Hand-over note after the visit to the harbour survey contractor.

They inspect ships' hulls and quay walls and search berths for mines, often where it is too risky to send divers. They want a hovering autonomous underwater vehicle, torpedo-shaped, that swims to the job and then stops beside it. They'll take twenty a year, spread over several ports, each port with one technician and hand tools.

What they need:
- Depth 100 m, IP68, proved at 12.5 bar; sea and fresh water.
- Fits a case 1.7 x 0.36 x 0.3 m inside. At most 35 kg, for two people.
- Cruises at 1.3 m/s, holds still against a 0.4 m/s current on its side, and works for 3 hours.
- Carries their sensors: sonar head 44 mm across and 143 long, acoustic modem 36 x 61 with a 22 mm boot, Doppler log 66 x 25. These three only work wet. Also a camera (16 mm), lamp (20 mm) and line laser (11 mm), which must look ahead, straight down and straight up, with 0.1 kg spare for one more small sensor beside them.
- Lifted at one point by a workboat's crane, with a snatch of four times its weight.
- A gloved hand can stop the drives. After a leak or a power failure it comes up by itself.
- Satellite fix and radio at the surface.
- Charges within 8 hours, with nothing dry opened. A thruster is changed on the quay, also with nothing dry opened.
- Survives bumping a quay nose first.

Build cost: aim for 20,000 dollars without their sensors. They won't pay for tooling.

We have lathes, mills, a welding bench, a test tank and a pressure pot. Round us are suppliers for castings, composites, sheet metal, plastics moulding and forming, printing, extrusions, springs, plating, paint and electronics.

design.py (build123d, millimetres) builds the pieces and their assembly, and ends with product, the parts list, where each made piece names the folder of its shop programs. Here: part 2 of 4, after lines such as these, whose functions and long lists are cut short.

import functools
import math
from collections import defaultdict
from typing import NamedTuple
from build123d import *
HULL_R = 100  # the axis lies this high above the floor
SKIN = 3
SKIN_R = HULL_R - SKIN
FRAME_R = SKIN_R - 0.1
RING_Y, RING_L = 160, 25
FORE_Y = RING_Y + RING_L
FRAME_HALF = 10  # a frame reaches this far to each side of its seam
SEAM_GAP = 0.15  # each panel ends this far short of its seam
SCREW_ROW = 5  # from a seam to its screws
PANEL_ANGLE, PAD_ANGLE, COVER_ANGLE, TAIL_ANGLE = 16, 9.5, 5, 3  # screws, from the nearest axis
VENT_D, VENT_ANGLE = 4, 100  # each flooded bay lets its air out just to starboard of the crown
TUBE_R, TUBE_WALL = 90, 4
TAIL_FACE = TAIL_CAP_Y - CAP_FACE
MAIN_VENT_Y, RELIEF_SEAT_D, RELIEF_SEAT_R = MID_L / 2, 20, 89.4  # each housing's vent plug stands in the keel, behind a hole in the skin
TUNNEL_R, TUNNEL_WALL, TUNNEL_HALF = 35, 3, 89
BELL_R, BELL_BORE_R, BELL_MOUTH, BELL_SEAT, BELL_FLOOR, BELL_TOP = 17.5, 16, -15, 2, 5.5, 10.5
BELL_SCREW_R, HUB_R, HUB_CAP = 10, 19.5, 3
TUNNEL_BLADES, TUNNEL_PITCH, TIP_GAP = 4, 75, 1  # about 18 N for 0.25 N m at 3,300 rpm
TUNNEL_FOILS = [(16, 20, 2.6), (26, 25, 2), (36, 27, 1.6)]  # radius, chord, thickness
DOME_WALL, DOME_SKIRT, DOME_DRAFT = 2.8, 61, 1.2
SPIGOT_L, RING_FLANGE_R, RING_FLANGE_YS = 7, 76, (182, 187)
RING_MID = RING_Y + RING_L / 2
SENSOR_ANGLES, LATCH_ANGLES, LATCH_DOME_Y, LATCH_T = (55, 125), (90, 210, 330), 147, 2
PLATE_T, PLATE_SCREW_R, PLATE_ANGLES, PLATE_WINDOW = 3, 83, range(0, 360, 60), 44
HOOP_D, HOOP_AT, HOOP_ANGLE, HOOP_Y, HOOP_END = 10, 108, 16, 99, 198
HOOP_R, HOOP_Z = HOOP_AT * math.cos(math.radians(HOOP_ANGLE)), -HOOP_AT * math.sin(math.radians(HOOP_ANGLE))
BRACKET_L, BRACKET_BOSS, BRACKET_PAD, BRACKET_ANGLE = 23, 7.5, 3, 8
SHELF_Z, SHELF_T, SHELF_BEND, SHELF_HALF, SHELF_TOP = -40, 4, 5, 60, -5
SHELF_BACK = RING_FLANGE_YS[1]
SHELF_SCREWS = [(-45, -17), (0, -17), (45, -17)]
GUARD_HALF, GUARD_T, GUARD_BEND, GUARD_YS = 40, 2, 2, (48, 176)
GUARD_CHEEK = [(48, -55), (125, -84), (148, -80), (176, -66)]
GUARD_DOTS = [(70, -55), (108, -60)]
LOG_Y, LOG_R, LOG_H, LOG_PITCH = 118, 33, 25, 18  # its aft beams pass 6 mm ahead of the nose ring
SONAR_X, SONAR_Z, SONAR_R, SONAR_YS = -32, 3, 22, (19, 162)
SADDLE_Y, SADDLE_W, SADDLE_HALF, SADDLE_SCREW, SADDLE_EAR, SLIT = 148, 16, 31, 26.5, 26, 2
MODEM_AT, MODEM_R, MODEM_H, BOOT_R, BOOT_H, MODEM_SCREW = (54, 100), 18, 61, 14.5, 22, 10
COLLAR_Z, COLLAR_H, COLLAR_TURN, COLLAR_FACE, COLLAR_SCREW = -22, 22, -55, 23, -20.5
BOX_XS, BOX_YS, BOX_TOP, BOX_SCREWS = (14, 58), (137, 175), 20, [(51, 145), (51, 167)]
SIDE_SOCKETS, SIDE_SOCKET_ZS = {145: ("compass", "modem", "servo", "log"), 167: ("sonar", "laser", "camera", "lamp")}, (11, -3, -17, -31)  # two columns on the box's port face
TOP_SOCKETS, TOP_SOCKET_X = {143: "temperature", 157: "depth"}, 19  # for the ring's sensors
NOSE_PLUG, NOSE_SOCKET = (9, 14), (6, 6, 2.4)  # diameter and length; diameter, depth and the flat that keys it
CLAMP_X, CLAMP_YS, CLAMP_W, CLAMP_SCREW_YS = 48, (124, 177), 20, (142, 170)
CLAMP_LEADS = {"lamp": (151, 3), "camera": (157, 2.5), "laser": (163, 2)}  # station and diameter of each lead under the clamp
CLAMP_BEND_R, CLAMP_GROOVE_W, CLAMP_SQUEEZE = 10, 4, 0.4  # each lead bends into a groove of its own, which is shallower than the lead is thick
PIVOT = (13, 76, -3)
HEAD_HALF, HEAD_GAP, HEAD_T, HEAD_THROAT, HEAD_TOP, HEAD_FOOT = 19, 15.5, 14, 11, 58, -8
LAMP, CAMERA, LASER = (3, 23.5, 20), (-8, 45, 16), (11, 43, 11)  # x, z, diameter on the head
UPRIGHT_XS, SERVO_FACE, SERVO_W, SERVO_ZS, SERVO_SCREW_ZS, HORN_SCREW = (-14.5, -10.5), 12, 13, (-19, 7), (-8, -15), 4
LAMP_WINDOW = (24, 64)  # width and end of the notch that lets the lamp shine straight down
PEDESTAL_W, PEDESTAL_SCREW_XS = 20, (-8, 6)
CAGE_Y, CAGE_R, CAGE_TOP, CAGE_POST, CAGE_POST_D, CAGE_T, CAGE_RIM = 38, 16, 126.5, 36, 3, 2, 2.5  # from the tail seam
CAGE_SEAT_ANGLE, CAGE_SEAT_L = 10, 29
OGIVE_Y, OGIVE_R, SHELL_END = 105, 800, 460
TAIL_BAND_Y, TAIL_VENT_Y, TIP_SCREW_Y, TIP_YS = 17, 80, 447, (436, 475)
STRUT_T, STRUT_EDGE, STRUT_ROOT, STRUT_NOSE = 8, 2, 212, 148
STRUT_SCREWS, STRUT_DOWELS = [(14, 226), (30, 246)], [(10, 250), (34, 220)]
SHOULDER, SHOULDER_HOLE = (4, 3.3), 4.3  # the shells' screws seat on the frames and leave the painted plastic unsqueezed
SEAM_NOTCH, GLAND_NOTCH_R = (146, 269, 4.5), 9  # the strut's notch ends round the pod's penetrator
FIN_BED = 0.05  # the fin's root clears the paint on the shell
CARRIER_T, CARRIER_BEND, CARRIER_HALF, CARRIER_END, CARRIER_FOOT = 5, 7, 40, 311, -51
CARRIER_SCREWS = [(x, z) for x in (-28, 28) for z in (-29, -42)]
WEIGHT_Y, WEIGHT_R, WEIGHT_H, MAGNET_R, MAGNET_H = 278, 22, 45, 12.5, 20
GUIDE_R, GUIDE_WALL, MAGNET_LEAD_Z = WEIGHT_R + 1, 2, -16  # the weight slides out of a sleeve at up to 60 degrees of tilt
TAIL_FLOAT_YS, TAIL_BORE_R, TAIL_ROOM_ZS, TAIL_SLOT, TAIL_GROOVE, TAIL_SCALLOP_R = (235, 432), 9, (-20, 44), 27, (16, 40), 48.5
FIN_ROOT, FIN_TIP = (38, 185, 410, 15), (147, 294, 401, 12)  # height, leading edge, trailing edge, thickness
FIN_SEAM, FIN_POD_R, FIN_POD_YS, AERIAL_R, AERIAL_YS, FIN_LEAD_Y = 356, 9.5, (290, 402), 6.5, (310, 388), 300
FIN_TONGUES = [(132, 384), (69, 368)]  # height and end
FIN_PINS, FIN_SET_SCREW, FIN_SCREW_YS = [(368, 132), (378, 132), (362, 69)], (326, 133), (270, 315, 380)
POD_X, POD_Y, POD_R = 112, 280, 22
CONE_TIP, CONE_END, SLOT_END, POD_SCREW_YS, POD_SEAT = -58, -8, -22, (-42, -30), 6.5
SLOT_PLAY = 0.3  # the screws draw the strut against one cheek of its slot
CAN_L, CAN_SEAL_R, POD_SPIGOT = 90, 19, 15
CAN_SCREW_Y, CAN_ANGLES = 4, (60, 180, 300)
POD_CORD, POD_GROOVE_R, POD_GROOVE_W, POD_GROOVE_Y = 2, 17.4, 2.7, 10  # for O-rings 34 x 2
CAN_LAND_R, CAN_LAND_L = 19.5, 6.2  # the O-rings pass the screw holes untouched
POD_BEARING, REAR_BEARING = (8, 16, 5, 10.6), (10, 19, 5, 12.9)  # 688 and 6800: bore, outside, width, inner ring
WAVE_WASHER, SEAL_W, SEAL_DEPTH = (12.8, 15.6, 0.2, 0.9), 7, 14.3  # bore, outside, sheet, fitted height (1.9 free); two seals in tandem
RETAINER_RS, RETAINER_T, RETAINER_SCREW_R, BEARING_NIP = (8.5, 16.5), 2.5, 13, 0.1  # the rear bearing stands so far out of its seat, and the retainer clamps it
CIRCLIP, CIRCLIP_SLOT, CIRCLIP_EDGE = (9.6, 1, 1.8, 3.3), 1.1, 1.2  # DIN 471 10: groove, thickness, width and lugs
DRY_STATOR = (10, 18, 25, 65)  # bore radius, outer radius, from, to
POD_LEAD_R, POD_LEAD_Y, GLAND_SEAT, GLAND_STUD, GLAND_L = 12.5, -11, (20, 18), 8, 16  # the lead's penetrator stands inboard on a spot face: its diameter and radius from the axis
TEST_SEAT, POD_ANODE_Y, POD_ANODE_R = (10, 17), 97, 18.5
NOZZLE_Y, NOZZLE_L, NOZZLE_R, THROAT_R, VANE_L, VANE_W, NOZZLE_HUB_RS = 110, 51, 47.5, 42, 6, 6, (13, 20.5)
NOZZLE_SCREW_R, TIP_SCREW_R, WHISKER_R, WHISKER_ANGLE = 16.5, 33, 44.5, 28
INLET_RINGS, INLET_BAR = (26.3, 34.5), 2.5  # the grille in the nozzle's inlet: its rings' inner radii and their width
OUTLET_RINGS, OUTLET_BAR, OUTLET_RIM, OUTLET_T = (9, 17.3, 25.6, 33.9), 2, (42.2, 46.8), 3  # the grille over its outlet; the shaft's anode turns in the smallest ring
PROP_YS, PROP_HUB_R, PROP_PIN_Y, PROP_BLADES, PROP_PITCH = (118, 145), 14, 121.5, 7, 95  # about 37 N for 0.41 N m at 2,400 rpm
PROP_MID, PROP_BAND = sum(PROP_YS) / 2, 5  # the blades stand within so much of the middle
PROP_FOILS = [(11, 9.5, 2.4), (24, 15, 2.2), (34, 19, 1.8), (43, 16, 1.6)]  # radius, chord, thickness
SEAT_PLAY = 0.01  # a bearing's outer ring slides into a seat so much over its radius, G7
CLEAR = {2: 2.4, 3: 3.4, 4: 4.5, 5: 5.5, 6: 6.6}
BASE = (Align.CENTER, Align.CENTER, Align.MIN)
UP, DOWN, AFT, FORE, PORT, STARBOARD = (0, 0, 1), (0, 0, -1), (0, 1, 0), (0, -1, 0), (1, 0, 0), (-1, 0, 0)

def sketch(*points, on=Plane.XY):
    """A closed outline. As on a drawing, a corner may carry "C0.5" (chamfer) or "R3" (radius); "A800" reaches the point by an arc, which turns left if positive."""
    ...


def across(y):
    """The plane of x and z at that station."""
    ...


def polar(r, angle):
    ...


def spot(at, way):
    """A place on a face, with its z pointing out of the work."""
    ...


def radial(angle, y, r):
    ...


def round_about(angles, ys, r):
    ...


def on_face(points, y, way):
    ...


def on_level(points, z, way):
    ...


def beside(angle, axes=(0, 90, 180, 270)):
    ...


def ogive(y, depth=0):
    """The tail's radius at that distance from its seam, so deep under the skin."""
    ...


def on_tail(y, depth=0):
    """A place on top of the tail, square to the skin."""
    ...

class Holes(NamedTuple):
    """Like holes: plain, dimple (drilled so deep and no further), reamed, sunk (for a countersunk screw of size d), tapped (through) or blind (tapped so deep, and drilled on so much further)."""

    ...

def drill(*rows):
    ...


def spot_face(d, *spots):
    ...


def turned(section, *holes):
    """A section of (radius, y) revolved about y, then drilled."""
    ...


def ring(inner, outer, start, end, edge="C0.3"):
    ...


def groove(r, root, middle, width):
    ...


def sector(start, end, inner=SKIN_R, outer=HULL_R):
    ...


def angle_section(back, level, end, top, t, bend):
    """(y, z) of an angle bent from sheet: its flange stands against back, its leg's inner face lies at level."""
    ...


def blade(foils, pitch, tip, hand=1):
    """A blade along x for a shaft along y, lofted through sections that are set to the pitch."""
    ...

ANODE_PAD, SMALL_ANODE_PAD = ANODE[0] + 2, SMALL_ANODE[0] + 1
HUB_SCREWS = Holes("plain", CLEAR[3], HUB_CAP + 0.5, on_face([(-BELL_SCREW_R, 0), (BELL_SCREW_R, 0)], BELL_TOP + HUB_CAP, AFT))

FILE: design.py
def make_tunnel_propeller():
    one = blade(TUNNEL_FOILS, TUNNEL_PITCH, TUNNEL_R - TIP_GAP)
    with BuildPart() as propeller:
        revolve(sketch((0, BELL_MOUTH + 2), (HUB_R, BELL_MOUTH + 2), (HUB_R, BELL_TOP + HUB_CAP, "R3"), (0, BELL_TOP + HUB_CAP)), Axis.Y)
        with Locations(*[Rot(0, 360 * k / TUNNEL_BLADES, 0) for k in range(TUNNEL_BLADES)]):
            add(one)
        revolve(sketch((0, BELL_MOUTH), (BELL_R + 0.2, BELL_MOUTH), (BELL_R + 0.2, BELL_TOP), (0, BELL_TOP)), Axis.Y, mode=Mode.SUBTRACT)
        drill(HUB_SCREWS, Holes("plain", 9, HUB_CAP + 0.5, on_face([(0, 0)], BELL_TOP + HUB_CAP, AFT)))
    return propeller.part


def stator(inner, outer, start, end, slots):
    with BuildPart() as stack:
        revolve(sketch((inner, start), (outer, start), (outer, end), (inner, end)), Axis.Y)
        with Locations(*[Rot(0, 360 * k / slots, 0) * Pos((inner + outer) / 2, 0) for k in range(slots)]):
            Cylinder(1.6, 300, rotation=(90, 0, 0), mode=Mode.SUBTRACT)
    return stack.part


def windings(inner, outer, start, end, slots, head):
    middle = (inner + outer) / 2
    with BuildPart() as coils:
        with Locations(*[Rot(0, 360 * k / slots, 0) * Pos(middle, (start + end) / 2) for k in range(slots)]):
            Cylinder(1.6, end - start, rotation=(90, 0, 0))
        for y in (start - head, end):
            revolve(sketch(*ring(middle - 2.2, middle + 2.2, y, y + head, "C0.5")), Axis.Y)
    return coils.part


# ---- Nose

DOME_R = HULL_R - DOME_SKIRT * math.tan(math.radians(DOME_DRAFT))
DOME_Y = RING_Y - DOME_SKIRT
LATCH_DOME_R = HULL_R - (RING_Y - LATCH_DOME_Y) * math.tan(math.radians(DOME_DRAFT))
DOME_HOLES = Holes("plain", CLEAR[3], DOME_WALL + 1, round_about(LATCH_ANGLES, [LATCH_DOME_Y], LATCH_DOME_R))
DOME_DRAINS = Holes("plain", 8, DOME_WALL + 2, round_about(beside(12, [270]), [140], HULL_R))
DOME_VENT = Holes("plain", VENT_D, DOME_WALL + 1, round_about([VENT_ANGLE], [LATCH_DOME_Y], LATCH_DOME_R))
NOSE_RING = [(TUBE_R, RING_Y - SPIGOT_L, "C0.5"), (FRAME_R - 0.2, RING_Y - SPIGOT_L, "C1"), (FRAME_R - 0.2, RING_Y), (HULL_R, RING_Y, "C2"), (HULL_R, FORE_Y, "C0.3"), (FRAME_R, FORE_Y), (FRAME_R, FORE_Y + FRAME_HALF, "C0.5"),
             (TUBE_R, FORE_Y + FRAME_HALF, "C0.5"), (TUBE_R, RING_FLANGE_YS[1]), (RING_FLANGE_R, RING_FLANGE_YS[1], "C0.5"), (RING_FLANGE_R, RING_FLANGE_YS[0], "C0.5"), (TUBE_R, RING_FLANGE_YS[0])]
PLATE_SCREWS = [polar(PLATE_SCREW_R, a) for a in PLATE_ANGLES]
RING_FLANGE_TAPS = Holes("tapped", 3, 5.5, on_face(PLATE_SCREWS, RING_FLANGE_YS[1], AFT))
RING_LATCH_TAPS = Holes("tapped", 3, 10.5, round_about(LATCH_ANGLES, [RING_MID], HULL_R))
RING_SENSOR_TAPS = Holes("tapped", 12, 11, round_about(SENSOR_ANGLES, [RING_MID], HULL_R))
RING_HOLES = [Holes("tapped", 3, 7.5, round_about(beside(PANEL_ANGLE) + beside(PAD_ANGLE, (0, 180)), [FORE_Y + SCREW_ROW], FRAME_R)), RING_LATCH_TAPS, RING_SENSOR_TAPS,
              Holes("tapped", 4, 10.5, round_about([-a for a in (HOOP_ANGLE, HOOP_ANGLE - BRACKET_ANGLE)] + [180 + a for a in (HOOP_ANGLE, HOOP_ANGLE - BRACKET_ANGLE)], [RING_MID], HULL_R))]
PLATE_HOLES = Holes("plain", CLEAR[3], PLATE_T + 0.5, on_face(PLATE_SCREWS, SHELF_BACK + PLATE_T, AFT))
PLATE_SHELF_HOLES = Holes("plain", CLEAR[4], PLATE_T + 0.5, on_face(SHELF_SCREWS, SHELF_BACK + PLATE_T, AFT))
LATCH_HOLES = Holes("plain", CLEAR[3], LATCH_T + 0.5, on_level([(0, 0), (LATCH_DOME_Y - RING_MID, 0)], LATCH_T, UP))
HOOP_HOLES = Holes("plain", CLEAR[4], HOOP_D + 1, [radial(a, RING_MID, HOOP_AT + HOOP_D / 2) for a in (-HOOP_ANGLE, 180 + HOOP_ANGLE)])
BRACKET_HOLES = [Holes("plain", CLEAR[4], 2 * BRACKET_BOSS + 1, [radial(0, 0, HOOP_AT + BRACKET_BOSS)]), Holes("plain", CLEAR[4], BRACKET_PAD + 1, [radial(BRACKET_ANGLE, 0, HULL_R + BRACKET_PAD)])]


def dome_section(depth, end=RING_Y - SEAM_GAP):
    r = DOME_R - depth
    return [(0, DOME_Y - r), (r, DOME_Y, f"A{r}"), (r + (end - DOME_Y) * math.tan(math.radians(DOME_DRAFT)), end), (0, end)]


def make_dome():
    with BuildPart() as dome:
        revolve(sketch(*dome_section(0)), Axis.Y)
        revolve(sketch(*dome_section(DOME_WALL, RING_Y + 1)), Axis.Y, mode=Mode.SUBTRACT)
        drill(DOME_HOLES, DOME_DRAINS, DOME_VENT)
    return dome.part


def make_nose_ring():
    return turned(NOSE_RING, RING_FLANGE_TAPS, *RING_HOLES)


def make_nose_plate():
    with BuildPart() as plate:
        with BuildSketch(across(SHELF_BACK)):
            Circle(TUBE_R - 0.3)
            with GridLocations(2 * PLATE_WINDOW, 2 * PLATE_WINDOW, 2, 2):
                Circle(13, mode=Mode.SUBTRACT)
        extrude(amount=-PLATE_T)
        drill(PLATE_HOLES, PLATE_SHELF_HOLES)
    return plate.part


def make_dome_latch():
    front = LATCH_DOME_Y - RING_MID
    with BuildPart() as latch:
        extrude(sketch((10, -5, "R2"), (10, 5, "R2"), (-9, 5), (-12, 2.5), (front + 8, 2.5), (front + 5, 4.5), (front - 5, 4.5, "R4"), (front - 5, -4.5, "R4"), (front + 5, -4.5), (front + 8, -2.5), (-12, -2.5), (-9, -5)), LATCH_T, dir=UP)
        drill(LATCH_HOLES)
    return latch.part


def make_guard_hoop():
    with BuildPart() as hoop:
        with BuildLine(Plane.XY.offset(HOOP_Z)) as path:
            Line((HOOP_R, HOOP_END), (HOOP_R, HOOP_Y))
            CenterArc((0, HOOP_Y), HOOP_R, 0, -180)
            Line((-HOOP_R, HOOP_Y), (-HOOP_R, HOOP_END))
        with BuildSketch(across(HOOP_END)):
            with Locations((HOOP_R, HOOP_Z)):
                Circle(HOOP_D / 2)
        sweep(path=path.wire())
        drill(HOOP_HOLES)
    return hoop.part


def make_hoop_bracket():
    top, boss = HOOP_AT + BRACKET_BOSS, BRACKET_BOSS
    pad = [Vector(HULL_R + BRACKET_PAD, v).rotate(Axis.Z, BRACKET_ANGLE) for v in (-7, 6)]
    with BuildPart() as bracket:
        with BuildSketch(Plane.XZ):
            add(sketch((HULL_R - 5, -boss), (top, -boss, "R4"), (top, boss, "R4"), (pad[0].X, boss, "R3"), (pad[1].X, pad[1].Y, "R1"), (HULL_R - 5, pad[1].Y)))
            Circle(HULL_R, mode=Mode.SUBTRACT)
            with Locations((HOOP_AT, 0)):
                Circle(HOOP_D / 2 + 0.1, mode=Mode.SUBTRACT)
        extrude(amount=BRACKET_L / 2, both=True)
        drill(*BRACKET_HOLES)
    return bracket.part


def make_hoop_cap():
    r, bore = HOOP_D / 2, 0.975 * HOOP_D / 2  # stretched over the rod
    return turned([(bore, -13), (r + 1, -13), (r + 1, 1.5, "R2"), (0, 1.5), (0, 0), (bore, 0)])


def make_ring_sensor():  # M12 x 1, screwed in from inside
    return turned([(0, -30), (9, -30, "C1"), (9, -10.5), (6, -10.5), (6, -0.2), (4, -0.2), (4, -2), (0, -2)])


SHELF_UNDER = SHELF_Z - SHELF_T
SHELF_PLAN = [(-SHELF_HALF, SHELF_BACK), (-SHELF_HALF, 172), (-66, 164), (-66, 72, "R10"), (-40, 46, "R10"), (40, 46, "R10"), (72, 78, "R10"), (72, 128, "R10"), (SHELF_HALF, 145), (SHELF_HALF, SHELF_BACK)]
LOG_POINTS = [(x, LOG_Y + y) for x in (-LOG_PITCH, LOG_PITCH) for y in (-LOG_PITCH, LOG_PITCH)]
PEDESTAL_POINTS = [(PIVOT[0] + x, PIVOT[1]) for x in PEDESTAL_SCREW_XS]
SADDLE_POINTS = [(-SADDLE_SCREW, 0), (SADDLE_SCREW, 0)]
MODEM_POINTS = [(0, -MODEM_SCREW), (0, MODEM_SCREW)]
SHELF_FLANGE_TAPS = Holes("tapped", 4, SHELF_T + 0.5, on_face(SHELF_SCREWS, SHELF_BACK, AFT))
SHELF_LOG_HOLES = Holes("sunk", 3, SHELF_T + 0.5, on_level(LOG_POINTS, SHELF_Z, UP))
SHELF_SADDLE_TAPS = Holes("tapped", 4, SHELF_T + 0.5, on_level([(SONAR_X + x, SADDLE_Y) for x, _ in SADDLE_POINTS], SHELF_Z, UP))
SHELF_UNIT_HOLES = Holes("plain", CLEAR[3], SHELF_T + 0.5, on_level([(MODEM_AT[0], MODEM_AT[1] + y) for _, y in MODEM_POINTS] + BOX_SCREWS + PEDESTAL_POINTS, SHELF_UNDER, DOWN))
GUARD_HOLES = Holes("plain", CLEAR[3], GUARD_T + 0.5, on_level(LOG_POINTS + PEDESTAL_POINTS, SHELF_UNDER, UP))
GUARD_RELIEF = Holes("plain", 6, GUARD_T + 0.5, on_level([(SONAR_X + SADDLE_SCREW, SADDLE_Y)], SHELF_UNDER, UP))  # for the tip of the sonar clamp's screw
GUARD_CHEEK_HOLES = Holes("plain", CLEAR[3], GUARD_T + 0.5, [spot((s * GUARD_HALF, y, z), (s, 0, 0)) for s in (1, -1) for y, z in GUARD_DOTS])
LOG_LEAD = Holes("plain", NOSE_PLUG[0] + 3, SHELF_T + GUARD_T + 0.5, on_level([(0, LOG_Y)], SHELF_Z, UP))  # passes the log's plug
LOG_TAPS = Holes("tapped", 3, 8, on_level([(x, y - LOG_Y) for x, y in LOG_POINTS], 0, UP))
MODEM_TAPS = Holes("tapped", 3, 8, on_level(MODEM_POINTS, 0, DOWN))
BOX_TAPS = Holes("tapped", 3, 8, on_level(BOX_SCREWS, SHELF_Z, DOWN) + on_level([(CLAMP_X, y) for y in CLAMP_SCREW_YS], BOX_TOP, UP))
BOX_SIDE = {name: spot((BOX_XS[1], y, z), PORT) for y, names in SIDE_SOCKETS.items() for name, z in zip(names, SIDE_SOCKET_ZS)}
BOX_ROOF = {name: spot((TOP_SOCKET_X, y, BOX_TOP), UP) for y, name in TOP_SOCKETS.items()}
SADDLE_HOLES = Holes("plain", CLEAR[4], SADDLE_EAR - SHELF_Z + 0.5, on_level(SADDLE_POINTS, SADDLE_EAR - SONAR_Z, UP))
CLAMP_HOLES = Holes("plain", CLEAR[3], CLAMP_W + 0.5, on_level([(0, y) for y in CLAMP_SCREW_YS], CLAMP_W, UP))
COLLAR_HOLES = [Holes("plain", CLEAR[3], 8, [spot((COLLAR_FACE, COLLAR_SCREW, z), PORT) for z in (4.5, COLLAR_H - 4.5)]), Holes("blind", 3, 8.5, [spot((COLLAR_FACE - 9, COLLAR_SCREW, z), PORT) for z in (4.5, COLLAR_H - 4.5)])]


def lamp_window():
    width, end = LAMP_WINDOW
    left, right = (PIVOT[0] + LAMP[0] + s * width / 2 for s in (-1, 1))
    return sketch((left, 0), (right, 0), (right, end, "R8"), (left, end, "R8"))


def make_sensor_shelf():
    with BuildPart() as shelf:
        extrude(sketch(*angle_section(SHELF_BACK, SHELF_Z, 0, SHELF_TOP, SHELF_T, SHELF_BEND), on=Plane.YZ), HULL_R, both=True)
        extrude(sketch(*SHELF_PLAN), HULL_R, both=True, mode=Mode.INTERSECT)
        extrude(lamp_window(), HULL_R, both=True, mode=Mode.SUBTRACT)
        drill(SHELF_FLANGE_TAPS, SHELF_LOG_HOLES, SHELF_SADDLE_TAPS, SHELF_UNIT_HOLES, LOG_LEAD)
    return shelf.part


def make_log_guard():
    outer, inner, low = f"R{GUARD_BEND + GUARD_T}", f"R{GUARD_BEND}", SHELF_UNDER - GUARD_T
    half = [(GUARD_HALF, SHELF_UNDER, outer), (GUARD_HALF, -HULL_R), (GUARD_HALF - GUARD_T, -HULL_R), (GUARD_HALF - GUARD_T, low, inner)]
    with BuildPart() as guard:
        extrude(sketch(*half, *[(-p[0], *p[1:]) for p in reversed(half)], on=Plane.XZ), RING_Y + RING_L, dir=AFT)
        extrude(sketch((GUARD_YS[0], 0), *GUARD_CHEEK, (GUARD_YS[1], 0), on=Plane.YZ), HULL_R, both=True, mode=Mode.INTERSECT)
        extrude(lamp_window(), HULL_R, both=True, mode=Mode.SUBTRACT)
        drill(GUARD_HOLES, GUARD_RELIEF, GUARD_CHEEK_HOLES, LOG_LEAD)
    return guard.part


def make_velocity_log():
    with BuildPart() as log:
        with Locations((0, 0, -LOG_H)):
            Cylinder(LOG_R, LOG_H, align=BASE)
        chamfer(log.edges().sort_by(Axis.Z)[0], 3)
        with Locations((0, 0, -LOG_H)):
            with PolarLocations(16, 4, 45):
                Hole(10, 1)
        drill(LOG_TAPS)
    return log.part


def make_sonar():
    front, back = SONAR_YS
    return turned([(0, front), (SONAR_R, front + SONAR_R, f"A{SONAR_R}"), *groove(SONAR_R, SONAR_R - 0.6, front + 42, 1.5), (SONAR_R, back, "C1"), (6, back), (6, back + 6), (0, back + 6)])


def make_sonar_clamp():  # a slit collar on a foot; the port screw draws it shut
    ear, foot = SADDLE_EAR - SONAR_Z, SHELF_Z - SONAR_Z
    half = [(SADDLE_HALF, foot), (SADDLE_HALF, ear), (20, ear, "R5"), (14, ear + 7, "R3")]
    with BuildPart() as clamp:
        with BuildSketch(Plane.XZ):
            add(sketch(*half, *[(-p[0], *p[1:]) for p in reversed(half)]))
            Circle(SONAR_R + 0.02, mode=Mode.SUBTRACT)
            Rectangle(SADDLE_HALF, SLIT, align=(Align.MIN, Align.CENTER), mode=Mode.SUBTRACT)
        extrude(amount=SADDLE_W / 2, both=True)
        drill(SADDLE_HOLES)
    return clamp.part


def make_modem():
    with BuildPart() as body:
        revolve(sketch((0, 0), (MODEM_R, 0, "C0.5"), *groove(MODEM_R, MODEM_R - 0.6, MODEM_H - 12, 1.5), (MODEM_R, MODEM_H, "C1.5"), (0, MODEM_H), on=Plane.XZ), Axis.Z)
        drill(MODEM_TAPS)
    return body.part


def make_modem_boot():
    return turned([(0, 0), (BOOT_R, 0), (BOOT_R - 1, BOOT_H, "R3"), (0, BOOT_H)])


def make_modem_collar():  # a slit collar that carries the compass
    with BuildPart() as collar:
        with BuildSketch() as outline:
            Circle(MODEM_R + 3.5)
            add(sketch((COLLAR_FACE - 17, -25, "R3"), (COLLAR_FACE, -25, "R1"), (COLLAR_FACE, 13, "R3"), (0, 13), (-6, -19)))
            fillet([v for v in outline.vertices() if abs(math.hypot(v.X, v.Y) - MODEM_R - 3.5) < 0.01 and abs(v.Y) > 1], 3)
            Circle(MODEM_R + 0.02, mode=Mode.SUBTRACT)
            with Locations((COLLAR_FACE - 8, -MODEM_R)):
                Rectangle(SLIT, MODEM_R + 8, mode=Mode.SUBTRACT)
        extrude(amount=COLLAR_H)
        drill(*COLLAR_HOLES)
    return collar.part


def keyed(grow=0):
    """The section of a socket in the junction box."""
    r, flat = NOSE_SOCKET[0] / 2 + grow, NOSE_SOCKET[2] + grow
    half = math.sqrt(r**2 - flat**2)
    return sketch((flat, half), (-r, 0, f"A{r}"), (flat, -half, f"A{r}"))


def make_junction_box():  # a socket for each unit in the nose; their contacts belong to it
    with BuildPart() as box:
        extrude(sketch(*[(x, y, "R4") for x, y in zip((*BOX_XS, *BOX_XS[::-1]), (BOX_YS[0], BOX_YS[0], BOX_YS[1], BOX_YS[1]))], on=Plane.XY.offset(SHELF_Z)), BOX_TOP - SHELF_Z, dir=UP)
        for seat in (BOX_SIDE | BOX_ROOF).values():
            extrude(seat * keyed(), NOSE_SOCKET[1] + 0.5, dir=-Plane(seat).z_dir, mode=Mode.SUBTRACT)
        drill(BOX_TAPS)
    return box.part


def make_nose_plug():  # moulded on its unit's lead; its rubber nose is a little larger than the socket, where it seals and holds
    r, length = NOSE_PLUG[0] / 2, NOSE_PLUG[1]
    with BuildPart() as plug:
        revolve(sketch((0, 0), (r, 0), *groove(r, r - 0.6, 5, 5), (r, 10), (2.5, length), (0, length), on=Plane.XZ), Axis.Z)
        extrude(keyed(0.1), NOSE_SOCKET[1], dir=DOWN)
        chamfer(plug.edges().group_by(Axis.Z)[0], 0.5)
    return plug.part


def make_cable_clamp():
    with BuildPart() as clamp:
        with BuildSketch(Plane.YZ):
            add(sketch((CLAMP_YS[0], 0), (CLAMP_YS[1], 0), (CLAMP_YS[1], CLAMP_W, "R2"), (CLAMP_YS[0], CLAMP_W, "R2")))
            with Locations(*[(y, d - CLAMP_SQUEEZE - CLAMP_GROOVE_W) for y, d in CLAMP_LEADS.values()]):
                SlotOverall(2 * CLAMP_GROOVE_W, CLAMP_GROOVE_W, rotation=90, mode=Mode.SUBTRACT)
        extrude(amount=CLAMP_W / 2, both=True)
        drill(CLAMP_HOLES)
    return clamp.part


# ---- Camera head, about its pivot

PEDESTAL_FOOT = SHELF_Z - PIVOT[2]
PEDESTAL_TAPS = Holes("blind", 3, 7, on_level([(x, 0) for x in PEDESTAL_SCREW_XS], PEDESTAL_FOOT, DOWN))
PEDESTAL_PIN = Holes("reamed", 4, 4.5, [spot((UPRIGHT_XS[0], 0, 0), STARBOARD)])
PEDESTAL_LOCK = Holes("tapped", 2, PEDESTAL_W / 2 - 2.5, [spot((sum(UPRIGHT_XS) / 2, 1 - PEDESTAL_W / 2, 0), FORE)])  # a set screw keeps the pin
PEDESTAL_SERVO_HOLES = Holes("sunk", 2, 4.5, [spot((UPRIGHT_XS[0], 0, z), STARBOARD) for z in SERVO_SCREW_ZS])
SERVO_TAPS = Holes("tapped", 2, 5, [spot((UPRIGHT_XS[1], 0, z), STARBOARD) for z in SERVO_SCREW_ZS])
HORN_TAPS = Holes("tapped", 2, 3.4, [spot((HEAD_GAP, 0, s * HORN_SCREW), PORT) for s in (-1, 1)])
HEAD_HORN_HOLES = Holes("plain", CLEAR[2], 4, [spot((HEAD_HALF, 0, s * HORN_SCREW), PORT) for s in (-1, 1)])
HEAD_BUSH_HOLE = Holes("reamed", 5.5, 4, [spot((-HEAD_HALF, 0, 0), STARBOARD)])
HEAD_GRIPS = [spot((LAMP[0] + LAMP[2] / 2, 0, LAMP[1]), PORT), *[spot((x, 0, z + d / 2), UP) for x, z, d in (CAMERA, LASER)]]  # where the set screws bear
HEAD_TAPS = [Holes("tapped", 3, depth + 0.5, [grip * Pos(0, 0, depth)]) for grip, depth in zip(HEAD_GRIPS, (HEAD_HALF - HEAD_GRIPS[0].position.X, *(HEAD_TOP - g.position.Z for g in HEAD_GRIPS[1:])))]


def make_pedestal():
    with BuildPart() as pedestal:
        extrude(sketch((UPRIGHT_XS[0], PEDESTAL_FOOT), (SERVO_FACE, PEDESTAL_FOOT), (SERVO_FACE, SERVO_ZS[0] - 2), (UPRIGHT_XS[1], SERVO_ZS[0] - 2, "R2"), (UPRIGHT_XS[1], SERVO_ZS[1] - 2), (UPRIGHT_XS[0], SERVO_ZS[1] - 2), on=Plane.XZ), PEDESTAL_W / 2 - 1, both=True)
        drill(PEDESTAL_TAPS, PEDESTAL_LOCK, PEDESTAL_PIN, PEDESTAL_SERVO_HOLES)
    return pedestal.part


def make_servo_case():
    with BuildPart() as case:
        with BuildSketch(Plane.YZ.offset(UPRIGHT_XS[1])):
            with Locations((0, sum(SERVO_ZS) / 2)):
                RectangleRounded(SERVO_W, SERVO_ZS[1] - SERVO_ZS[0], 3)
        extrude(amount=SERVO_FACE - UPRIGHT_XS[1])
        drill(SERVO_TAPS, Holes("plain", 5.1, 4, [spot((SERVO_FACE, 0, 0), PORT)]))
    return case.part


def make_servo_horn():
    with BuildPart() as horn:
        revolve(sketch((SERVO_FACE - 4, 0), (SERVO_FACE - 4, 2.5), (SERVO_FACE + 0.2, 2.5), (SERVO_FACE + 0.2, 6.5), (HEAD_GAP, 6.5), (HEAD_GAP, 0)), Axis.X)
        drill(HORN_TAPS)
    return horn.part


def make_camera_yoke():
    half = [(HEAD_GAP, HEAD_THROAT, "R2"), (HEAD_GAP, HEAD_FOOT), (HEAD_HALF, HEAD_FOOT), (HEAD_HALF, HEAD_TOP, "R5")]
    with BuildPart() as yoke:
        with BuildSketch(Plane.XZ):
            add(sketch(*half, *[(-p[0], *p[1:]) for p in reversed(half)]))
            for x, z, d in (LAMP, CAMERA, LASER):
                with Locations((x, z)):
                    Circle(d / 2, mode=Mode.SUBTRACT)
        extrude(amount=HEAD_T / 2, both=True)
        drill(HEAD_HORN_HOLES, HEAD_BUSH_HOLE, *HEAD_TAPS)
    return yoke.part


def barrel(unit, front, back):
    r = unit[2] / 2 - 0.03
    return turned([(0, front + 1), (r - 1.5, front + 1), (r - 1.5, front), (r, front, "C0.4"), (r, back, "C2"), (0, back)])


# ---- Tail, from the tail seam

SHELL_SCREWS = Holes("plain", SHOULDER_HOLE, SKIN + 0.6, round_about([PANEL_ANGLE, *beside(PANEL_ANGLE, [90]), 180 - PANEL_ANGLE], [SCREW_ROW], HULL_R) + round_about([TAIL_ANGLE, 180 - TAIL_ANGLE], [TAIL_BAND_Y], HULL_R))
TIP_SCREW = Holes("sunk", 3, SKIN + 0.6, [on_tail(TIP_SCREW_Y)])
CAGE_POINTS = [polar(CAGE_R, a) for a in range(45, 360, 90)]

UPPER_SHELL_HOLES = [Holes("plain", CAGE_POST_D + 0.1, 6, on_level([(x, CAGE_Y + y) for x, y in CAGE_POINTS], HULL_R, UP)), Holes("plain", 16.2, 5, [on_tail(OGIVE_Y) * Pos(0, CAGE_Y - OGIVE_Y)]),
                     Holes("plain", 4, SKIN + 1, [on_tail(y) for y in FIN_SCREW_YS]), Holes("plain", 6, SKIN + 2, on_level([(0, FIN_LEAD_Y)], ogive(FIN_LEAD_Y), UP)), Holes("plain", VENT_D, SKIN + 1, round_about([VENT_ANGLE], [TAIL_VENT_Y], HULL_R))]
TAIL_DRAIN = Holes("plain", RELIEF_SEAT_D, SKIN + 1, round_about([90], [TAIL_VENT_Y], HULL_R))  # opens on the vent plug
WEIGHT_HOLE_R = GUIDE_R + GUIDE_WALL + 0.5
CAGE_HOLES = Holes("plain", CAGE_POST_D + 0.1, CAGE_T + 0.5, on_level(CAGE_POINTS, CAGE_T, UP))
TIP_SEAM, TIP_RELIEF = SHELL_END + SEAM_GAP, 2
TIP_NECK = ogive(TIP_SEAM, SKIN + 0.1)
TAIL_TIP = [(4, TIP_YS[0]), (ogive(TIP_YS[0], SKIN + 0.1), TIP_YS[0]), (ogive(TIP_SEAM - TIP_RELIEF, SKIN + 0.1), TIP_SEAM - TIP_RELIEF, f"A{OGIVE_R}"), (TIP_NECK, TIP_SEAM - TIP_RELIEF), (TIP_NECK, TIP_SEAM),
            (ogive(SHELL_END), TIP_SEAM), (ogive(TIP_YS[1]), TIP_YS[1]), (6, TIP_YS[1]), (6, TIP_YS[1] - 11), (5.5, TIP_YS[1] - 11), (5.5, TIP_YS[1] - 13), (4, TIP_YS[1] - 14)]  # M12 x 1 for the connector
TIP_TAPS = Holes("blind", 3, 10, [turn * on_tail(TIP_SCREW_Y, SKIN + 0.1) for turn in (Rot(), Rot(0, 180, 0))])
CARRIER_TOP = -STRUT_T / 2
CARRIER_FLANGE_HOLES = Holes("plain", CLEAR[4], CARRIER_T + 0.5, on_face(CARRIER_SCREWS, TAIL_FACE + CARRIER_T, AFT))
CARRIER_STRUT_HOLES = Holes("plain", CLEAR[5], CARRIER_T + 0.5, on_level([(s * x, y) for s in (1, -1) for x, y in STRUT_SCREWS], CARRIER_TOP, UP))
CARRIER_DOWELS = Holes("reamed", 4, CARRIER_T + 0.5, on_level([(s * x, y) for s in (1, -1) for x, y in STRUT_DOWELS], CARRIER_TOP, UP))
CARRIER_MAGNET_HOLE = Holes("plain", CLEAR[4], CARRIER_T + 0.5, on_level([(0, WEIGHT_Y)], CARRIER_TOP, UP))
MAGNET_TAP = Holes("tapped", 4, 8, [spot((0, 0, 0), UP)])
STRUT_IN, STRUT_END = POD_X + POD_R + 0.5, POD_Y + NOZZLE_Y
STRUT_PLAN = [(TUBE_R + 1.5, STRUT_NOSE), (HULL_R - 2, STRUT_NOSE), (160, 230, "R45"), (153, STRUT_END), (STRUT_IN, STRUT_END), (STRUT_IN, POD_Y + SLOT_END, "R4.5"), (4, POD_Y + SLOT_END), (4, STRUT_ROOT), (TUBE_R + 1.5, STRUT_ROOT, "R8")]
STRUT_HOLES = [Holes("plain", CLEAR[5], STRUT_T + 0.5, on_level(STRUT_SCREWS, STRUT_T / 2, UP)), Holes("plain", 4.1, STRUT_T + 0.5, on_level(STRUT_DOWELS, STRUT_T / 2, UP)),
               Holes("tapped", 3, STRUT_T + 0.5, on_level([(POD_X, POD_Y + y) for y in POD_SCREW_YS], -STRUT_T / 2, DOWN))]
STRUT_TAP = Holes("blind", 3, 7, on_face([(POD_X + TIP_SCREW_R, 0)], STRUT_END, AFT))
FIN_PILOTS = [Holes("plain", 2.7, 12, [on_tail(y) * Rot(180, 0, 0)]) for y in FIN_SCREW_YS]


def tail_section(depth, start, end):
    nose = [(HULL_R - depth, start), (HULL_R - depth, OGIVE_Y)] if start < OGIVE_Y else [(ogive(start, depth), start)]
    return [(0, start), *nose, (ogive(end, depth), end, f"A{OGIVE_R - depth}"), (0, end)]


@functools.cache
def tail_shell():
    with BuildPart() as shell:
        revolve(sketch(*tail_section(0, SEAM_GAP, SHELL_END)), -Axis.Y, 180)
        revolve(sketch(*tail_section(SKIN, -1, SHELL_END + 1)), Axis.Y, mode=Mode.SUBTRACT)
        split(bisect_by=Plane.XY.offset(SEAM_GAP), keep=Keep.TOP)
        start, end, high = SEAM_NOTCH
        extrude(sketch((start, -1), (end, -1), (end, high), (start, high), on=Plane.YZ), HULL_R, both=True, mode=Mode.SUBTRACT)
        with Locations((0, POD_Y + POD_LEAD_Y)):
            Cylinder(GLAND_NOTCH_R, 2 * HULL_R, rotation=(0, 90, 0), mode=Mode.SUBTRACT)
        drill(SHELL_SCREWS, TIP_SCREW)
    return shell.part


def make_upper_tail_shell():
    with BuildPart() as shell:
        add(tail_shell())
        drill(*UPPER_SHELL_HOLES)
    return shell.part


def make_lower_tail_shell():
    with BuildPart() as shell:
        add(tail_shell())
        with Locations((0, WEIGHT_Y)):
            Hole(WEIGHT_HOLE_R)  # for the drop weight's guide
        drill(TAIL_DRAIN)
    return shell.part


def make_tail_tip():
    return turned(TAIL_TIP, TIP_TAPS)


def make_tail_connector():  # M12 x 1, with its blanking cap
    return turned([(0, -10), (6, -10), (6, 0), (8.5, 0), (8.5, 6, "C0.5"), (6.5, 6), (6.5, 9), (7.5, 9), (7.5, 28, "R2.5"), (0, 28)])


def make_cage_ring():
    with BuildPart() as top:
        Cylinder(CAGE_R + CAGE_RIM, CAGE_T, align=BASE)
        Hole(CAGE_R - CAGE_RIM)
        drill(CAGE_HOLES)
    return top.part


def make_cage_seat():  # bonded under the shell, it gives the posts 9 mm of hold
    with BuildPart() as seat:
        extrude(sketch(*sector(90 - CAGE_SEAT_ANGLE, 90 + CAGE_SEAT_ANGLE, TUBE_R + 0.5, SKIN_R), on=Plane.XZ), CAGE_SEAT_L / 2, both=True)
        with BuildSketch():
            Circle(8.3)
            Rectangle(5, 2 * CAGE_R, align=(Align.CENTER, Align.MIN))  # for the strobe's lead
            with Locations(*CAGE_POINTS):
                Circle(CAGE_POST_D / 2 + 0.15)
        extrude(amount=HULL_R, mode=Mode.SUBTRACT)
    return seat.part


def make_strobe():
    return turned([(0, -8), (8, -8), (8, 0), (11, 0), (11, 1.5, "C0.7"), (0, 1.5)])


def make_strut_carrier():
    with BuildPart() as carrier:
        extrude(sketch(*angle_section(TAIL_FACE, CARRIER_TOP - CARRIER_T, CARRIER_END, CARRIER_FOOT, CARRIER_T, CARRIER_BEND), on=Plane.YZ), CARRIER_HALF, both=True)
        drill(CARRIER_FLANGE_HOLES, CARRIER_STRUT_HOLES, CARRIER_DOWELS, CARRIER_MAGNET_HOLE)
    return carrier.part


def make_strut():
    with BuildPart() as strut:
        extrude(sketch(*STRUT_PLAN), STRUT_T / 2, both=True)
        fillet([e for e in strut.edges().filter_by(Plane.XY) if e.center().X > STRUT_IN + 10 or (e.center().X > HULL_R and e.center().Y < STRUT_ROOT)], STRUT_EDGE)
        drill(*STRUT_HOLES, STRUT_TAP)
    return strut.part


def make_release_magnet():
    with BuildPart() as magnet:
        with Locations((0, 0, -MAGNET_H)):
            Cylinder(MAGNET_R, MAGNET_H, align=BASE)
        drill(MAGNET_TAP)
    return magnet.part


def make_weight_guide():  # clamped between the carrier and the magnet; its mouth lies flush with the skin
    top = CARRIER_TOP - CARRIER_T
    with BuildPart() as guide:
        with Locations((0, WEIGHT_Y, -HULL_R)):
            Cylinder(GUIDE_R + GUIDE_WALL, HULL_R + top, align=BASE)
            Cylinder(GUIDE_R, HULL_R + top - GUIDE_WALL, align=BASE, mode=Mode.SUBTRACT)
        revolve(sketch(*tail_section(0, OGIVE_Y + 1, SHELL_END)), Axis.Y, mode=Mode.INTERSECT)
        drill(CARRIER_MAGNET_HOLE._replace(depth=CARRIER_T + GUIDE_WALL + 1), Holes("plain", 7, GUIDE_WALL + 1, [spot((GUIDE_R + GUIDE_WALL, WEIGHT_Y, MAGNET_LEAD_Z), PORT)]))  # the second passes the lead, and water
    return guide.part


DROP_WEIGHT = [(0, 0), (WEIGHT_R, 0, "C1.5"), (WEIGHT_R, WEIGHT_H, "C3"), (0, WEIGHT_H)]


def make_drop_weight():
    return turned(DROP_WEIGHT)


def disc_anode(size, d):
    r, high = size[0] / 2, size[1]
    return turned([(CLEAR[d] / 2, 0), (r, 0), (r - 1, high, "C1"), (CLEAR[d] / 2, high)])


TAIL_FLOAT = [(TAIL_BORE_R, TAIL_FLOAT_YS[0]), *tail_section(SKIN + 0.4, *TAIL_FLOAT_YS)[1:3], (TAIL_BORE_R, TAIL_FLOAT_YS[1])]


def make_tail_float():
    with BuildPart() as piece:
        revolve(sketch(*TAIL_FLOAT), Axis.Y)
        half = [(HULL_R, TAIL_ROOM_ZS[1]), (HULL_R, TAIL_ROOM_ZS[0]), (TAIL_SLOT, TAIL_ROOM_ZS[0]), (TAIL_SLOT, -HULL_R)]  # room for plugs, carrier and weight
        extrude(sketch(*half, *[(-x, z) for x, z in reversed(half)], on=Plane.XZ), CARRIER_END, dir=AFT, mode=Mode.SUBTRACT)
        with Locations((-POD_X, 0), (POD_X, 0)):  # it slides on between the nozzles
            Cylinder(TAIL_SCALLOP_R, 2 * CARRIER_END, rotation=(90, 0, 0), mode=Mode.SUBTRACT)
        with Locations((0, 0, TAIL_GROOVE[1])):
            Box(TAIL_GROOVE[0], 2 * SHELL_END, HULL_R, align=BASE, mode=Mode.SUBTRACT)
    return piece.part


def foil(z, nose, tail, thickness):
    half, shoulder, taper = thickness / 2, nose + 0.35 * (tail - nose), tail - 20
    flank = lambda s: [Edge.make_bezier((0, nose, z), (s * half, nose, z), (s * half, shoulder, z)), Edge.make_line((s * half, shoulder, z), (s * half, taper, z)), Edge.make_bezier((s * half, taper, z), (s * half, tail - 8, z), (s * 1.2, tail, z))]
    return Face(Wire([*flank(1), Edge.make_line((1.2, tail, z), (-1.2, tail, z)), *flank(-1)]))


@functools.cache
def whole_fin():
    front, back = FIN_POD_YS
    with BuildPart() as fin:
        loft([foil(*FIN_ROOT), foil(*FIN_TIP)], ruled=True)
        revolve(sketch(*tail_section(-FIN_BED, OGIVE_Y + 1, SHELL_END)), Axis.Y, mode=Mode.SUBTRACT)
        level = Plane.XY.offset(FIN_TIP[0])
        axis = Axis((0, 0, FIN_TIP[0]), AFT)
        revolve(sketch((0, front), (FIN_POD_R, front + FIN_POD_R, f"A{FIN_POD_R}"), (FIN_POD_R, back - FIN_POD_R), (0, back, f"A{FIN_POD_R}"), on=level), axis)
        revolve(sketch((0, AERIAL_YS[0]), (AERIAL_R + 0.2, AERIAL_YS[0]), (AERIAL_R + 0.2, AERIAL_YS[1]), (0, AERIAL_YS[1]), on=level), axis, mode=Mode.SUBTRACT)
    return fin.part


def make_fin():
    with BuildPart() as fin:
        add(whole_fin())
        split(bisect_by=across(FIN_SEAM), keep=Keep.TOP)
        for z, end in FIN_TONGUES:
            extrude(sketch((FIN_SEAM, z - 5), (end, z - 5, "C1"), (end, z + 5, "C1"), (FIN_SEAM, z + 5), on=Plane.YZ), 2, both=True)
        with BuildLine(Plane.YZ) as way:  # the aerial's lead goes in ahead of it
            FilletPolyline((AERIAL_YS[0] + 1, FIN_TIP[0]), (FIN_LEAD_Y, FIN_TIP[0]), (FIN_LEAD_Y, FIN_ROOT[0]), radius=AERIAL_YS[0] - FIN_LEAD_Y - 0.5)
        with BuildSketch(Plane.XY.offset(FIN_ROOT[0])):
            with Locations((0, FIN_LEAD_Y)):
                Circle(2.5)
        sweep(path=way.wire(), mode=Mode.SUBTRACT)
        drill(*FIN_PILOTS[:2])
        drill(Holes("plain", 1.7, 3, [spot((0, y, z), PORT) for y, z in FIN_PINS]), Holes("plain", 3, FIN_POD_R, [spot((0, *FIN_SET_SCREW), PORT)]))  # the last takes a marker line
    return fin.part


FIN_SEATS = [spot((4, y, z), PORT) for y, z in FIN_PINS]


def make_fin_trailer():
    with BuildPart() as trailer:
        add(whole_fin())
        split(bisect_by=across(FIN_SEAM + SEAM_GAP), keep=Keep.BOTTOM)
        for z, end in FIN_TONGUES:
            extrude(sketch((FIN_SEAM, z - 5.2), (end + 0.5, z - 5.2), (end + 0.5, z + 5.2), (FIN_SEAM, z + 5.2), on=Plane.YZ), 2.15, both=True, mode=Mode.SUBTRACT)
        with Locations(*FIN_SEATS):
            Hole(1.2, 3)
            Hole(0.85, 2 * FIN_POD_R)
            Cylinder(2.4, 5, align=BASE, mode=Mode.SUBTRACT)
        drill(FIN_PILOTS[2])
    return trailer.part


def make_aerial():
    return turned([(0, AERIAL_YS[0]), (AERIAL_R, AERIAL_YS[0], "C1"), (AERIAL_R, AERIAL_YS[1] - 0.3, "C1"), (0, AERIAL_YS[1] - 0.3)])


# ---- Stern thrusters: the port one as drawn; the starboard one is turned over

POD_PLUG_R, POD_SEAT_R, POD_SEAT_W = CAN_SEAL_R - 0.03, POD_BEARING[1] / 2 + SEAT_PLAY, POD_BEARING[2] + WAVE_WASHER[3]  # the front bearing floats on the wave washer
REAR_SEAT_R, REAR_SEAT_W, REAR_RELIEF_W = REAR_BEARING[1] / 2 + SEAT_PLAY, REAR_BEARING[2] - BEARING_NIP, REAR_BEARING[2] + 3  # the rear one takes the thrust both ways
POD_LAND_R, POD_LAND_L = CAN_LAND_R - 0.03, CAN_LAND_L - 0.2
BELL_Y, SEAL_END = CAN_L - POD_SPIGOT, NOZZLE_Y + VANE_L
FRONT_Y, REAR_Y = POD_SPIGOT - POD_BEARING[2], BELL_Y - BEARING_NIP  # the bearings' front faces
POD_NOSE = [(0, CONE_TIP), (7, CONE_TIP), (POD_R, CONE_END, "R20"), (POD_R, 0, "C0.3"), (POD_LAND_R, 0), (POD_LAND_R, POD_LAND_L), (POD_PLUG_R, POD_LAND_L),
            *groove(POD_PLUG_R, POD_GROOVE_R, POD_GROOVE_Y, POD_GROOVE_W), (POD_PLUG_R, POD_SPIGOT, "C0.5"), (POD_SEAT_R, POD_SPIGOT, "C0.3"), (POD_SEAT_R, POD_SPIGOT - POD_SEAT_W), (6.5, POD_SPIGOT - POD_SEAT_W), (6.5, 4), (0, 4)]
POD_NOSE_TAPS = Holes("blind", 3, 6.5, round_about(CAN_ANGLES, [CAN_SCREW_Y], POD_LAND_R))
POD_NOSE_SEATS = on_level([(0, y) for y in POD_SCREW_YS], -POD_SEAT, DOWN)
GLAND_TAP = Holes("blind", 10, GLAND_STUD + 2.5, [radial(180, POD_LEAD_Y, GLAND_SEAT[1])], 20)  # runs on across the nose, where the lead's three cores turn aft
POD_NOSE_LEADS = [GLAND_TAP, Holes("plain", 5.5, POD_SPIGOT - POD_LEAD_Y, on_face([(POD_LEAD_R, 0)], POD_SPIGOT, AFT))]
TEST_TAP = Holes("blind", 5, 7.5, [radial(270, POD_LEAD_Y, TEST_SEAT[1])], 7.5)  # the closed pod is tried under vacuum here
CAN_MOUTH = [(CAN_SEAL_R, CAN_LAND_L + 1.5), (CAN_LAND_R, CAN_LAND_L), (CAN_LAND_R, 0, "C0.3"), (POD_R, 0, "C0.3")]
POD_CAN = [*CAN_MOUTH, *[(p[0], CAN_L - p[1], *p[2:]) for p in reversed(CAN_MOUTH)], (CAN_SEAL_R, BELL_Y - 1), (DRY_STATOR[1] - 1, BELL_Y - 1), (DRY_STATOR[1] - 1, DRY_STATOR[3]),
           (DRY_STATOR[1] + 0.02, DRY_STATOR[3]), (DRY_STATOR[1] + 0.02, POD_SPIGOT + 1, "C0.5"), (CAN_SEAL_R, POD_SPIGOT + 1)]
CAN_SCREWS = Holes("sunk", 3, POD_R - CAN_SEAL_R + 0.5, round_about(CAN_ANGLES, [CAN_SCREW_Y], POD_R) + round_about(CAN_ANGLES, [CAN_L - CAN_SCREW_Y], POD_R))
END_BELL = [(REAR_SEAT_R, BELL_Y, "C0.5"), (POD_PLUG_R, BELL_Y, "C0.5"), *groove(POD_PLUG_R, POD_GROOVE_R, CAN_L - POD_GROOVE_Y, POD_GROOVE_W), (POD_PLUG_R, CAN_L - POD_LAND_L),
            (POD_LAND_R, CAN_L - POD_LAND_L), (POD_LAND_R, CAN_L), (POD_R, CAN_L, "C0.3"), (POD_R, CAN_L + 5), (NOZZLE_HUB_RS[1], NOZZLE_Y),
            (NOZZLE_HUB_RS[0], NOZZLE_Y), (NOZZLE_HUB_RS[0], SEAL_END, "C0.5"), (11, SEAL_END, "C0.4"), (11, SEAL_END - SEAL_DEPTH), (7, SEAL_END - SEAL_DEPTH), (7, BELL_Y + REAR_RELIEF_W),
            (RETAINER_RS[0], BELL_Y + REAR_RELIEF_W), (RETAINER_RS[0], BELL_Y + REAR_SEAT_W), (REAR_SEAT_R, BELL_Y + REAR_SEAT_W)]  # 22 H8 for the seals
NOZZLE_POINTS = [polar(NOZZLE_SCREW_R, a) for a in CAN_ANGLES]
RETAINER_POINTS = [polar(RETAINER_SCREW_R, a + 60) for a in CAN_ANGLES]
RETAINER = [*[(r, REAR_Y - RETAINER_T) for r in RETAINER_RS], *[(r, REAR_Y, "C0.2") for r in reversed(RETAINER_RS)]]
RETAINER_HOLES = Holes("sunk", 2, RETAINER_T + 0.5, on_face(RETAINER_POINTS, REAR_Y - RETAINER_T, FORE))
POD_ANODE = Holes("blind", 3, 7, [radial(180, POD_ANODE_Y, POD_ANODE_R)])
END_BELL_TAPS = [Holes("blind", 3, 6.5, round_about(CAN_ANGLES, [CAN_L - CAN_SCREW_Y], POD_LAND_R)), Holes("blind", 3, 7, on_face(NOZZLE_POINTS, NOZZLE_Y, AFT)), Holes("blind", 2, 6, on_face(RETAINER_POINTS, BELL_Y, FORE))]
SHAFT_R, SHAFT_END = POD_BEARING[0] / 2, PROP_YS[1] + 14
REAR_R, CIRCLIP_Y = REAR_BEARING[0] / 2, REAR_Y + REAR_BEARING[2]
REAR_END = CIRCLIP_Y + CIRCLIP_SLOT + CIRCLIP_EDGE


def stern_shaft_section(stock=0):
    """stock: what the lathe leaves on the journals and on the seals' track, which are ground."""
    r, rear = SHAFT_R + stock, REAR_R + stock
    return [(0, FRONT_Y - 1), (r, FRONT_Y - 1, "C0.4"), (r, POD_SPIGOT), (4.98, POD_SPIGOT, "C0.3"), (4.98, DRY_STATOR[3]), (6, DRY_STATOR[3]), (6, REAR_Y), (rear, REAR_Y),
            *groove(rear, CIRCLIP[0] / 2, CIRCLIP_Y + CIRCLIP_SLOT / 2, CIRCLIP_SLOT), (rear, REAR_END, "C0.4"),
            (r, REAR_END), (r, SEAL_END), (SHAFT_R - 0.02, SEAL_END + 1), (SHAFT_R - 0.02, PROP_YS[1] - 2, "C0.7"), (2.3, PROP_YS[1] - 2), (2.3, PROP_YS[1]), (3, PROP_YS[1]), (3, SHAFT_END, "C0.7"), (0, SHAFT_END)]


SHAFT_PIN_HOLE = Holes("reamed", 3, 2 * SHAFT_R + 0.5, [radial(0, PROP_PIN_Y, SHAFT_R)])
NOZZLE_SCREWS = Holes("sunk", 3, VANE_L + 0.5, on_face(NOZZLE_POINTS + [(TIP_SCREW_R, 0)], SEAL_END, AFT))
WHISKER_SEATS = on_face([polar(WHISKER_R, a) for a in beside(WHISKER_ANGLE, [0])], NOZZLE_Y + NOZZLE_L - 8, AFT)
NOZZLE_END, OUTLET_POINTS = NOZZLE_Y + NOZZLE_L, [polar(WHISKER_R, a) for a in CAN_ANGLES]
OUTLET_PILOTS = Holes("plain", 1.7, 8, on_face(OUTLET_POINTS, NOZZLE_END, AFT))
OUTLET_HOLES = Holes("plain", CLEAR[2], OUTLET_T + 0.5, on_face(OUTLET_POINTS, NOZZLE_END + OUTLET_T, AFT))
WHISKER_HOLES = Holes("plain", 2, OUTLET_T + 0.5, [s * Pos(0, 0, 8 + OUTLET_T) for s in WHISKER_SEATS])
PROP_HUB = [(SHAFT_R, PROP_YS[0], "C0.3"), (PROP_HUB_R - 1, PROP_YS[0], "C0.3"), (PROP_HUB_R - 1, PROP_MID - PROP_BAND - 1), (PROP_HUB_R, PROP_MID - PROP_BAND),
            (PROP_HUB_R, PROP_MID + PROP_BAND), (PROP_HUB_R - 1, PROP_MID + PROP_BAND + 1), (PROP_HUB_R - 1, PROP_YS[1], "C2"), (SHAFT_R, PROP_YS[1], "C0.3")]
PROP_SLOT = (24, 3.1, PROP_PIN_Y + 1.5 - PROP_YS[0])  # length, width, depth


def make_pod_nose():
    with BuildPart() as nose:
        revolve(sketch(*POD_NOSE), Axis.Y)
        with Locations((0, SLOT_END, SLOT_PLAY / 2)):
            Box(3 * POD_R, -CONE_TIP, STRUT_T + SLOT_PLAY, align=(Align.CENTER, Align.MAX, Align.CENTER), mode=Mode.SUBTRACT)
        with Locations(*POD_NOSE_SEATS):
            Hole(CLEAR[3] / 2, 3)
            Cylinder(3, POD_R, align=BASE, mode=Mode.SUBTRACT)
        spot_face(GLAND_SEAT[0], *GLAND_TAP.spots)
        spot_face(TEST_SEAT[0], *TEST_TAP.spots)
        drill(POD_NOSE_TAPS, *POD_NOSE_LEADS, TEST_TAP)
        for way, d in zip(POD_NOSE_LEADS, (GLAND_TAP.core, POD_NOSE_LEADS[1].d)):
            with Locations(way.spots[0] * Pos(0, 0, -way.drilled)):  # the drill's point
                Cone(0, d / 2, 0.3 * d, align=(Align.CENTER, Align.CENTER, Align.MAX), mode=Mode.SUBTRACT)
    return nose.part


def make_pod_can():
    return turned(POD_CAN, CAN_SCREWS)


def make_end_bell():
    with BuildPart() as bell:
        revolve(sketch(*END_BELL), Axis.Y)
        spot_face(SMALL_ANODE_PAD, *POD_ANODE.spots)
        drill(*END_BELL_TAPS, POD_ANODE)
    return bell.part


def make_bearing_retainer():
    return turned(RETAINER, RETAINER_HOLES)


def make_test_plug():  # M5; the O-ring under its head belongs to it
    return screw(5, 6, [(2.5, 0), (4.5, 0), (4.5, 2.5, "C0.5"), (0, 2.5)], 3)


def make_shaft_anode():  # M6; jammed against the propeller's nut
    return turned([(3, 0), (7, 0, "C0.5"), (7, 10, "R4"), (0, 10), (0, 7), (3, 7)])


def make_stern_shaft():
    return turned(stern_shaft_section(), SHAFT_PIN_HOLE)


def make_shaft_seal():
    return turned([(10.5, 0), (11.1, 0.7), (11.1, 6.3), (10.5, 7), (9.3, 7), (9, 2), (6.2, 2), (6.5, 6.2), (5.6, 6.6), (3.9, 5), (5.4, 2), (5.5, 0)])


def make_nozzle():
    y, end = NOZZLE_Y, NOZZLE_Y + NOZZLE_L
    with BuildPart() as nozzle:
        revolve(sketch((THROAT_R + 2, y, "R1.5"), (NOZZLE_R, y, "R1.5"), (NOZZLE_R - 1.5, end, "R1.2"), (THROAT_R + 1, end, "R1.2"), (THROAT_R, y + 30), (THROAT_R, y + 10, "R25")), Axis.Y)
        revolve(sketch(*ring(NOZZLE_HUB_RS[0] + 0.2, NOZZLE_HUB_RS[1], y, SEAL_END)), Axis.Y)
        for r in INLET_RINGS:  # keep fingers out
            revolve(sketch(*ring(r, r + INLET_BAR, y, SEAL_END)), Axis.Y)
        with BuildSketch(across(y)):
            for angle, width in ((0, STRUT_T), (120, VANE_W), (240, VANE_W), *[(a, INLET_BAR) for a in CAN_ANGLES]):
                with Locations(Rot(0, 0, angle) * Pos(NOZZLE_HUB_RS[1] - 1, 0)):
                    Rectangle(THROAT_R + 4.5 - NOZZLE_HUB_RS[1], width, align=(Align.MIN, Align.CENTER))
        extrude(amount=-VANE_L)
        with Locations(*WHISKER_SEATS):
            with Locations((0, 0, -2)):
                Cylinder(2.2, 10, align=BASE)
            Cylinder(0.8, 10, align=BASE, mode=Mode.SUBTRACT)
        with Locations(*[s * Pos(0, 0, -10) for s in OUTLET_PILOTS.spots]):  # for the outlet grille's screws
            Cylinder(2.4, 10, align=BASE)
        drill(NOZZLE_SCREWS, OUTLET_PILOTS)
    return nozzle.part


def make_nozzle_grille():  # slides on over the whisker, after the propeller
    with BuildPart() as grille:
        for inner, outer in [(r, r + OUTLET_BAR) for r in OUTLET_RINGS] + [OUTLET_RIM]:
            revolve(sketch(*ring(inner, outer, NOZZLE_END, NOZZLE_END + OUTLET_T)), Axis.Y)
        with BuildSketch(across(NOZZLE_END)):
            with PolarLocations(OUTLET_RINGS[0] + OUTLET_BAR / 2, 6):
                Rectangle(OUTLET_RIM[0] - OUTLET_RINGS[0], OUTLET_BAR, align=(Align.MIN, Align.CENTER))
        extrude(amount=-OUTLET_T)
        drill(OUTLET_HOLES, WHISKER_HOLES)
    return grille.part


@functools.cache
def stern_blade(hand):
    return Pos(0, PROP_MID) * blade(PROP_FOILS, PROP_PITCH, THROAT_R - TIP_GAP, hand)


def stern_propeller(hand):
    with BuildPart() as propeller:
        revolve(sketch(*PROP_HUB), Axis.Y)
        with Locations(*[Rot(0, 360 * k / PROP_BLADES, 0) for k in range(PROP_BLADES)]):
            add(stern_blade(hand))
        with BuildSketch(across(PROP_YS[0])):
            SlotOverall(*PROP_SLOT[:2])
        extrude(amount=-PROP_SLOT[2], mode=Mode.SUBTRACT)
    return propeller.part


def make_port_propeller():
    return stern_propeller(1)


def make_starboard_propeller():  # of the other hand
    return stern_propeller(-1)


# ---- Standard parts


def screw(d, length, head, key):
    """head: its section from the shank up to the axis; key: the hexagon socket."""
    with BuildPart() as piece:
        revolve(sketch((0, -length), (d / 2, -length, f"C{d / 10}"), *head, on=Plane.XZ), Axis.Z)
        with BuildSketch(Plane.XY.offset(head[-1][1])):
            RegularPolygon(key / 2, 6, major_radius=False)
        extrude(amount=-0.4 * d, mode=Mode.SUBTRACT)
    return piece.part


def countersunk(d, length):  # ISO 10642
    return screw(d, length, [(d / 2, -0.62 * d), (1.12 * d, 0), (0, 0)], {2: 1.3, 3: 2, 4: 2.5, 5: 3}[d])


def button_head(d, length):  # ISO 7380
    return screw(d, length, [(d / 2, 0), (0.95 * d, 0), (0.95 * d, 0.08 * d), (0.4 * d, 0.55 * d, f"A{1.1 * d}"), (0, 0.55 * d)], {3: 2, 4: 2.5}[d])
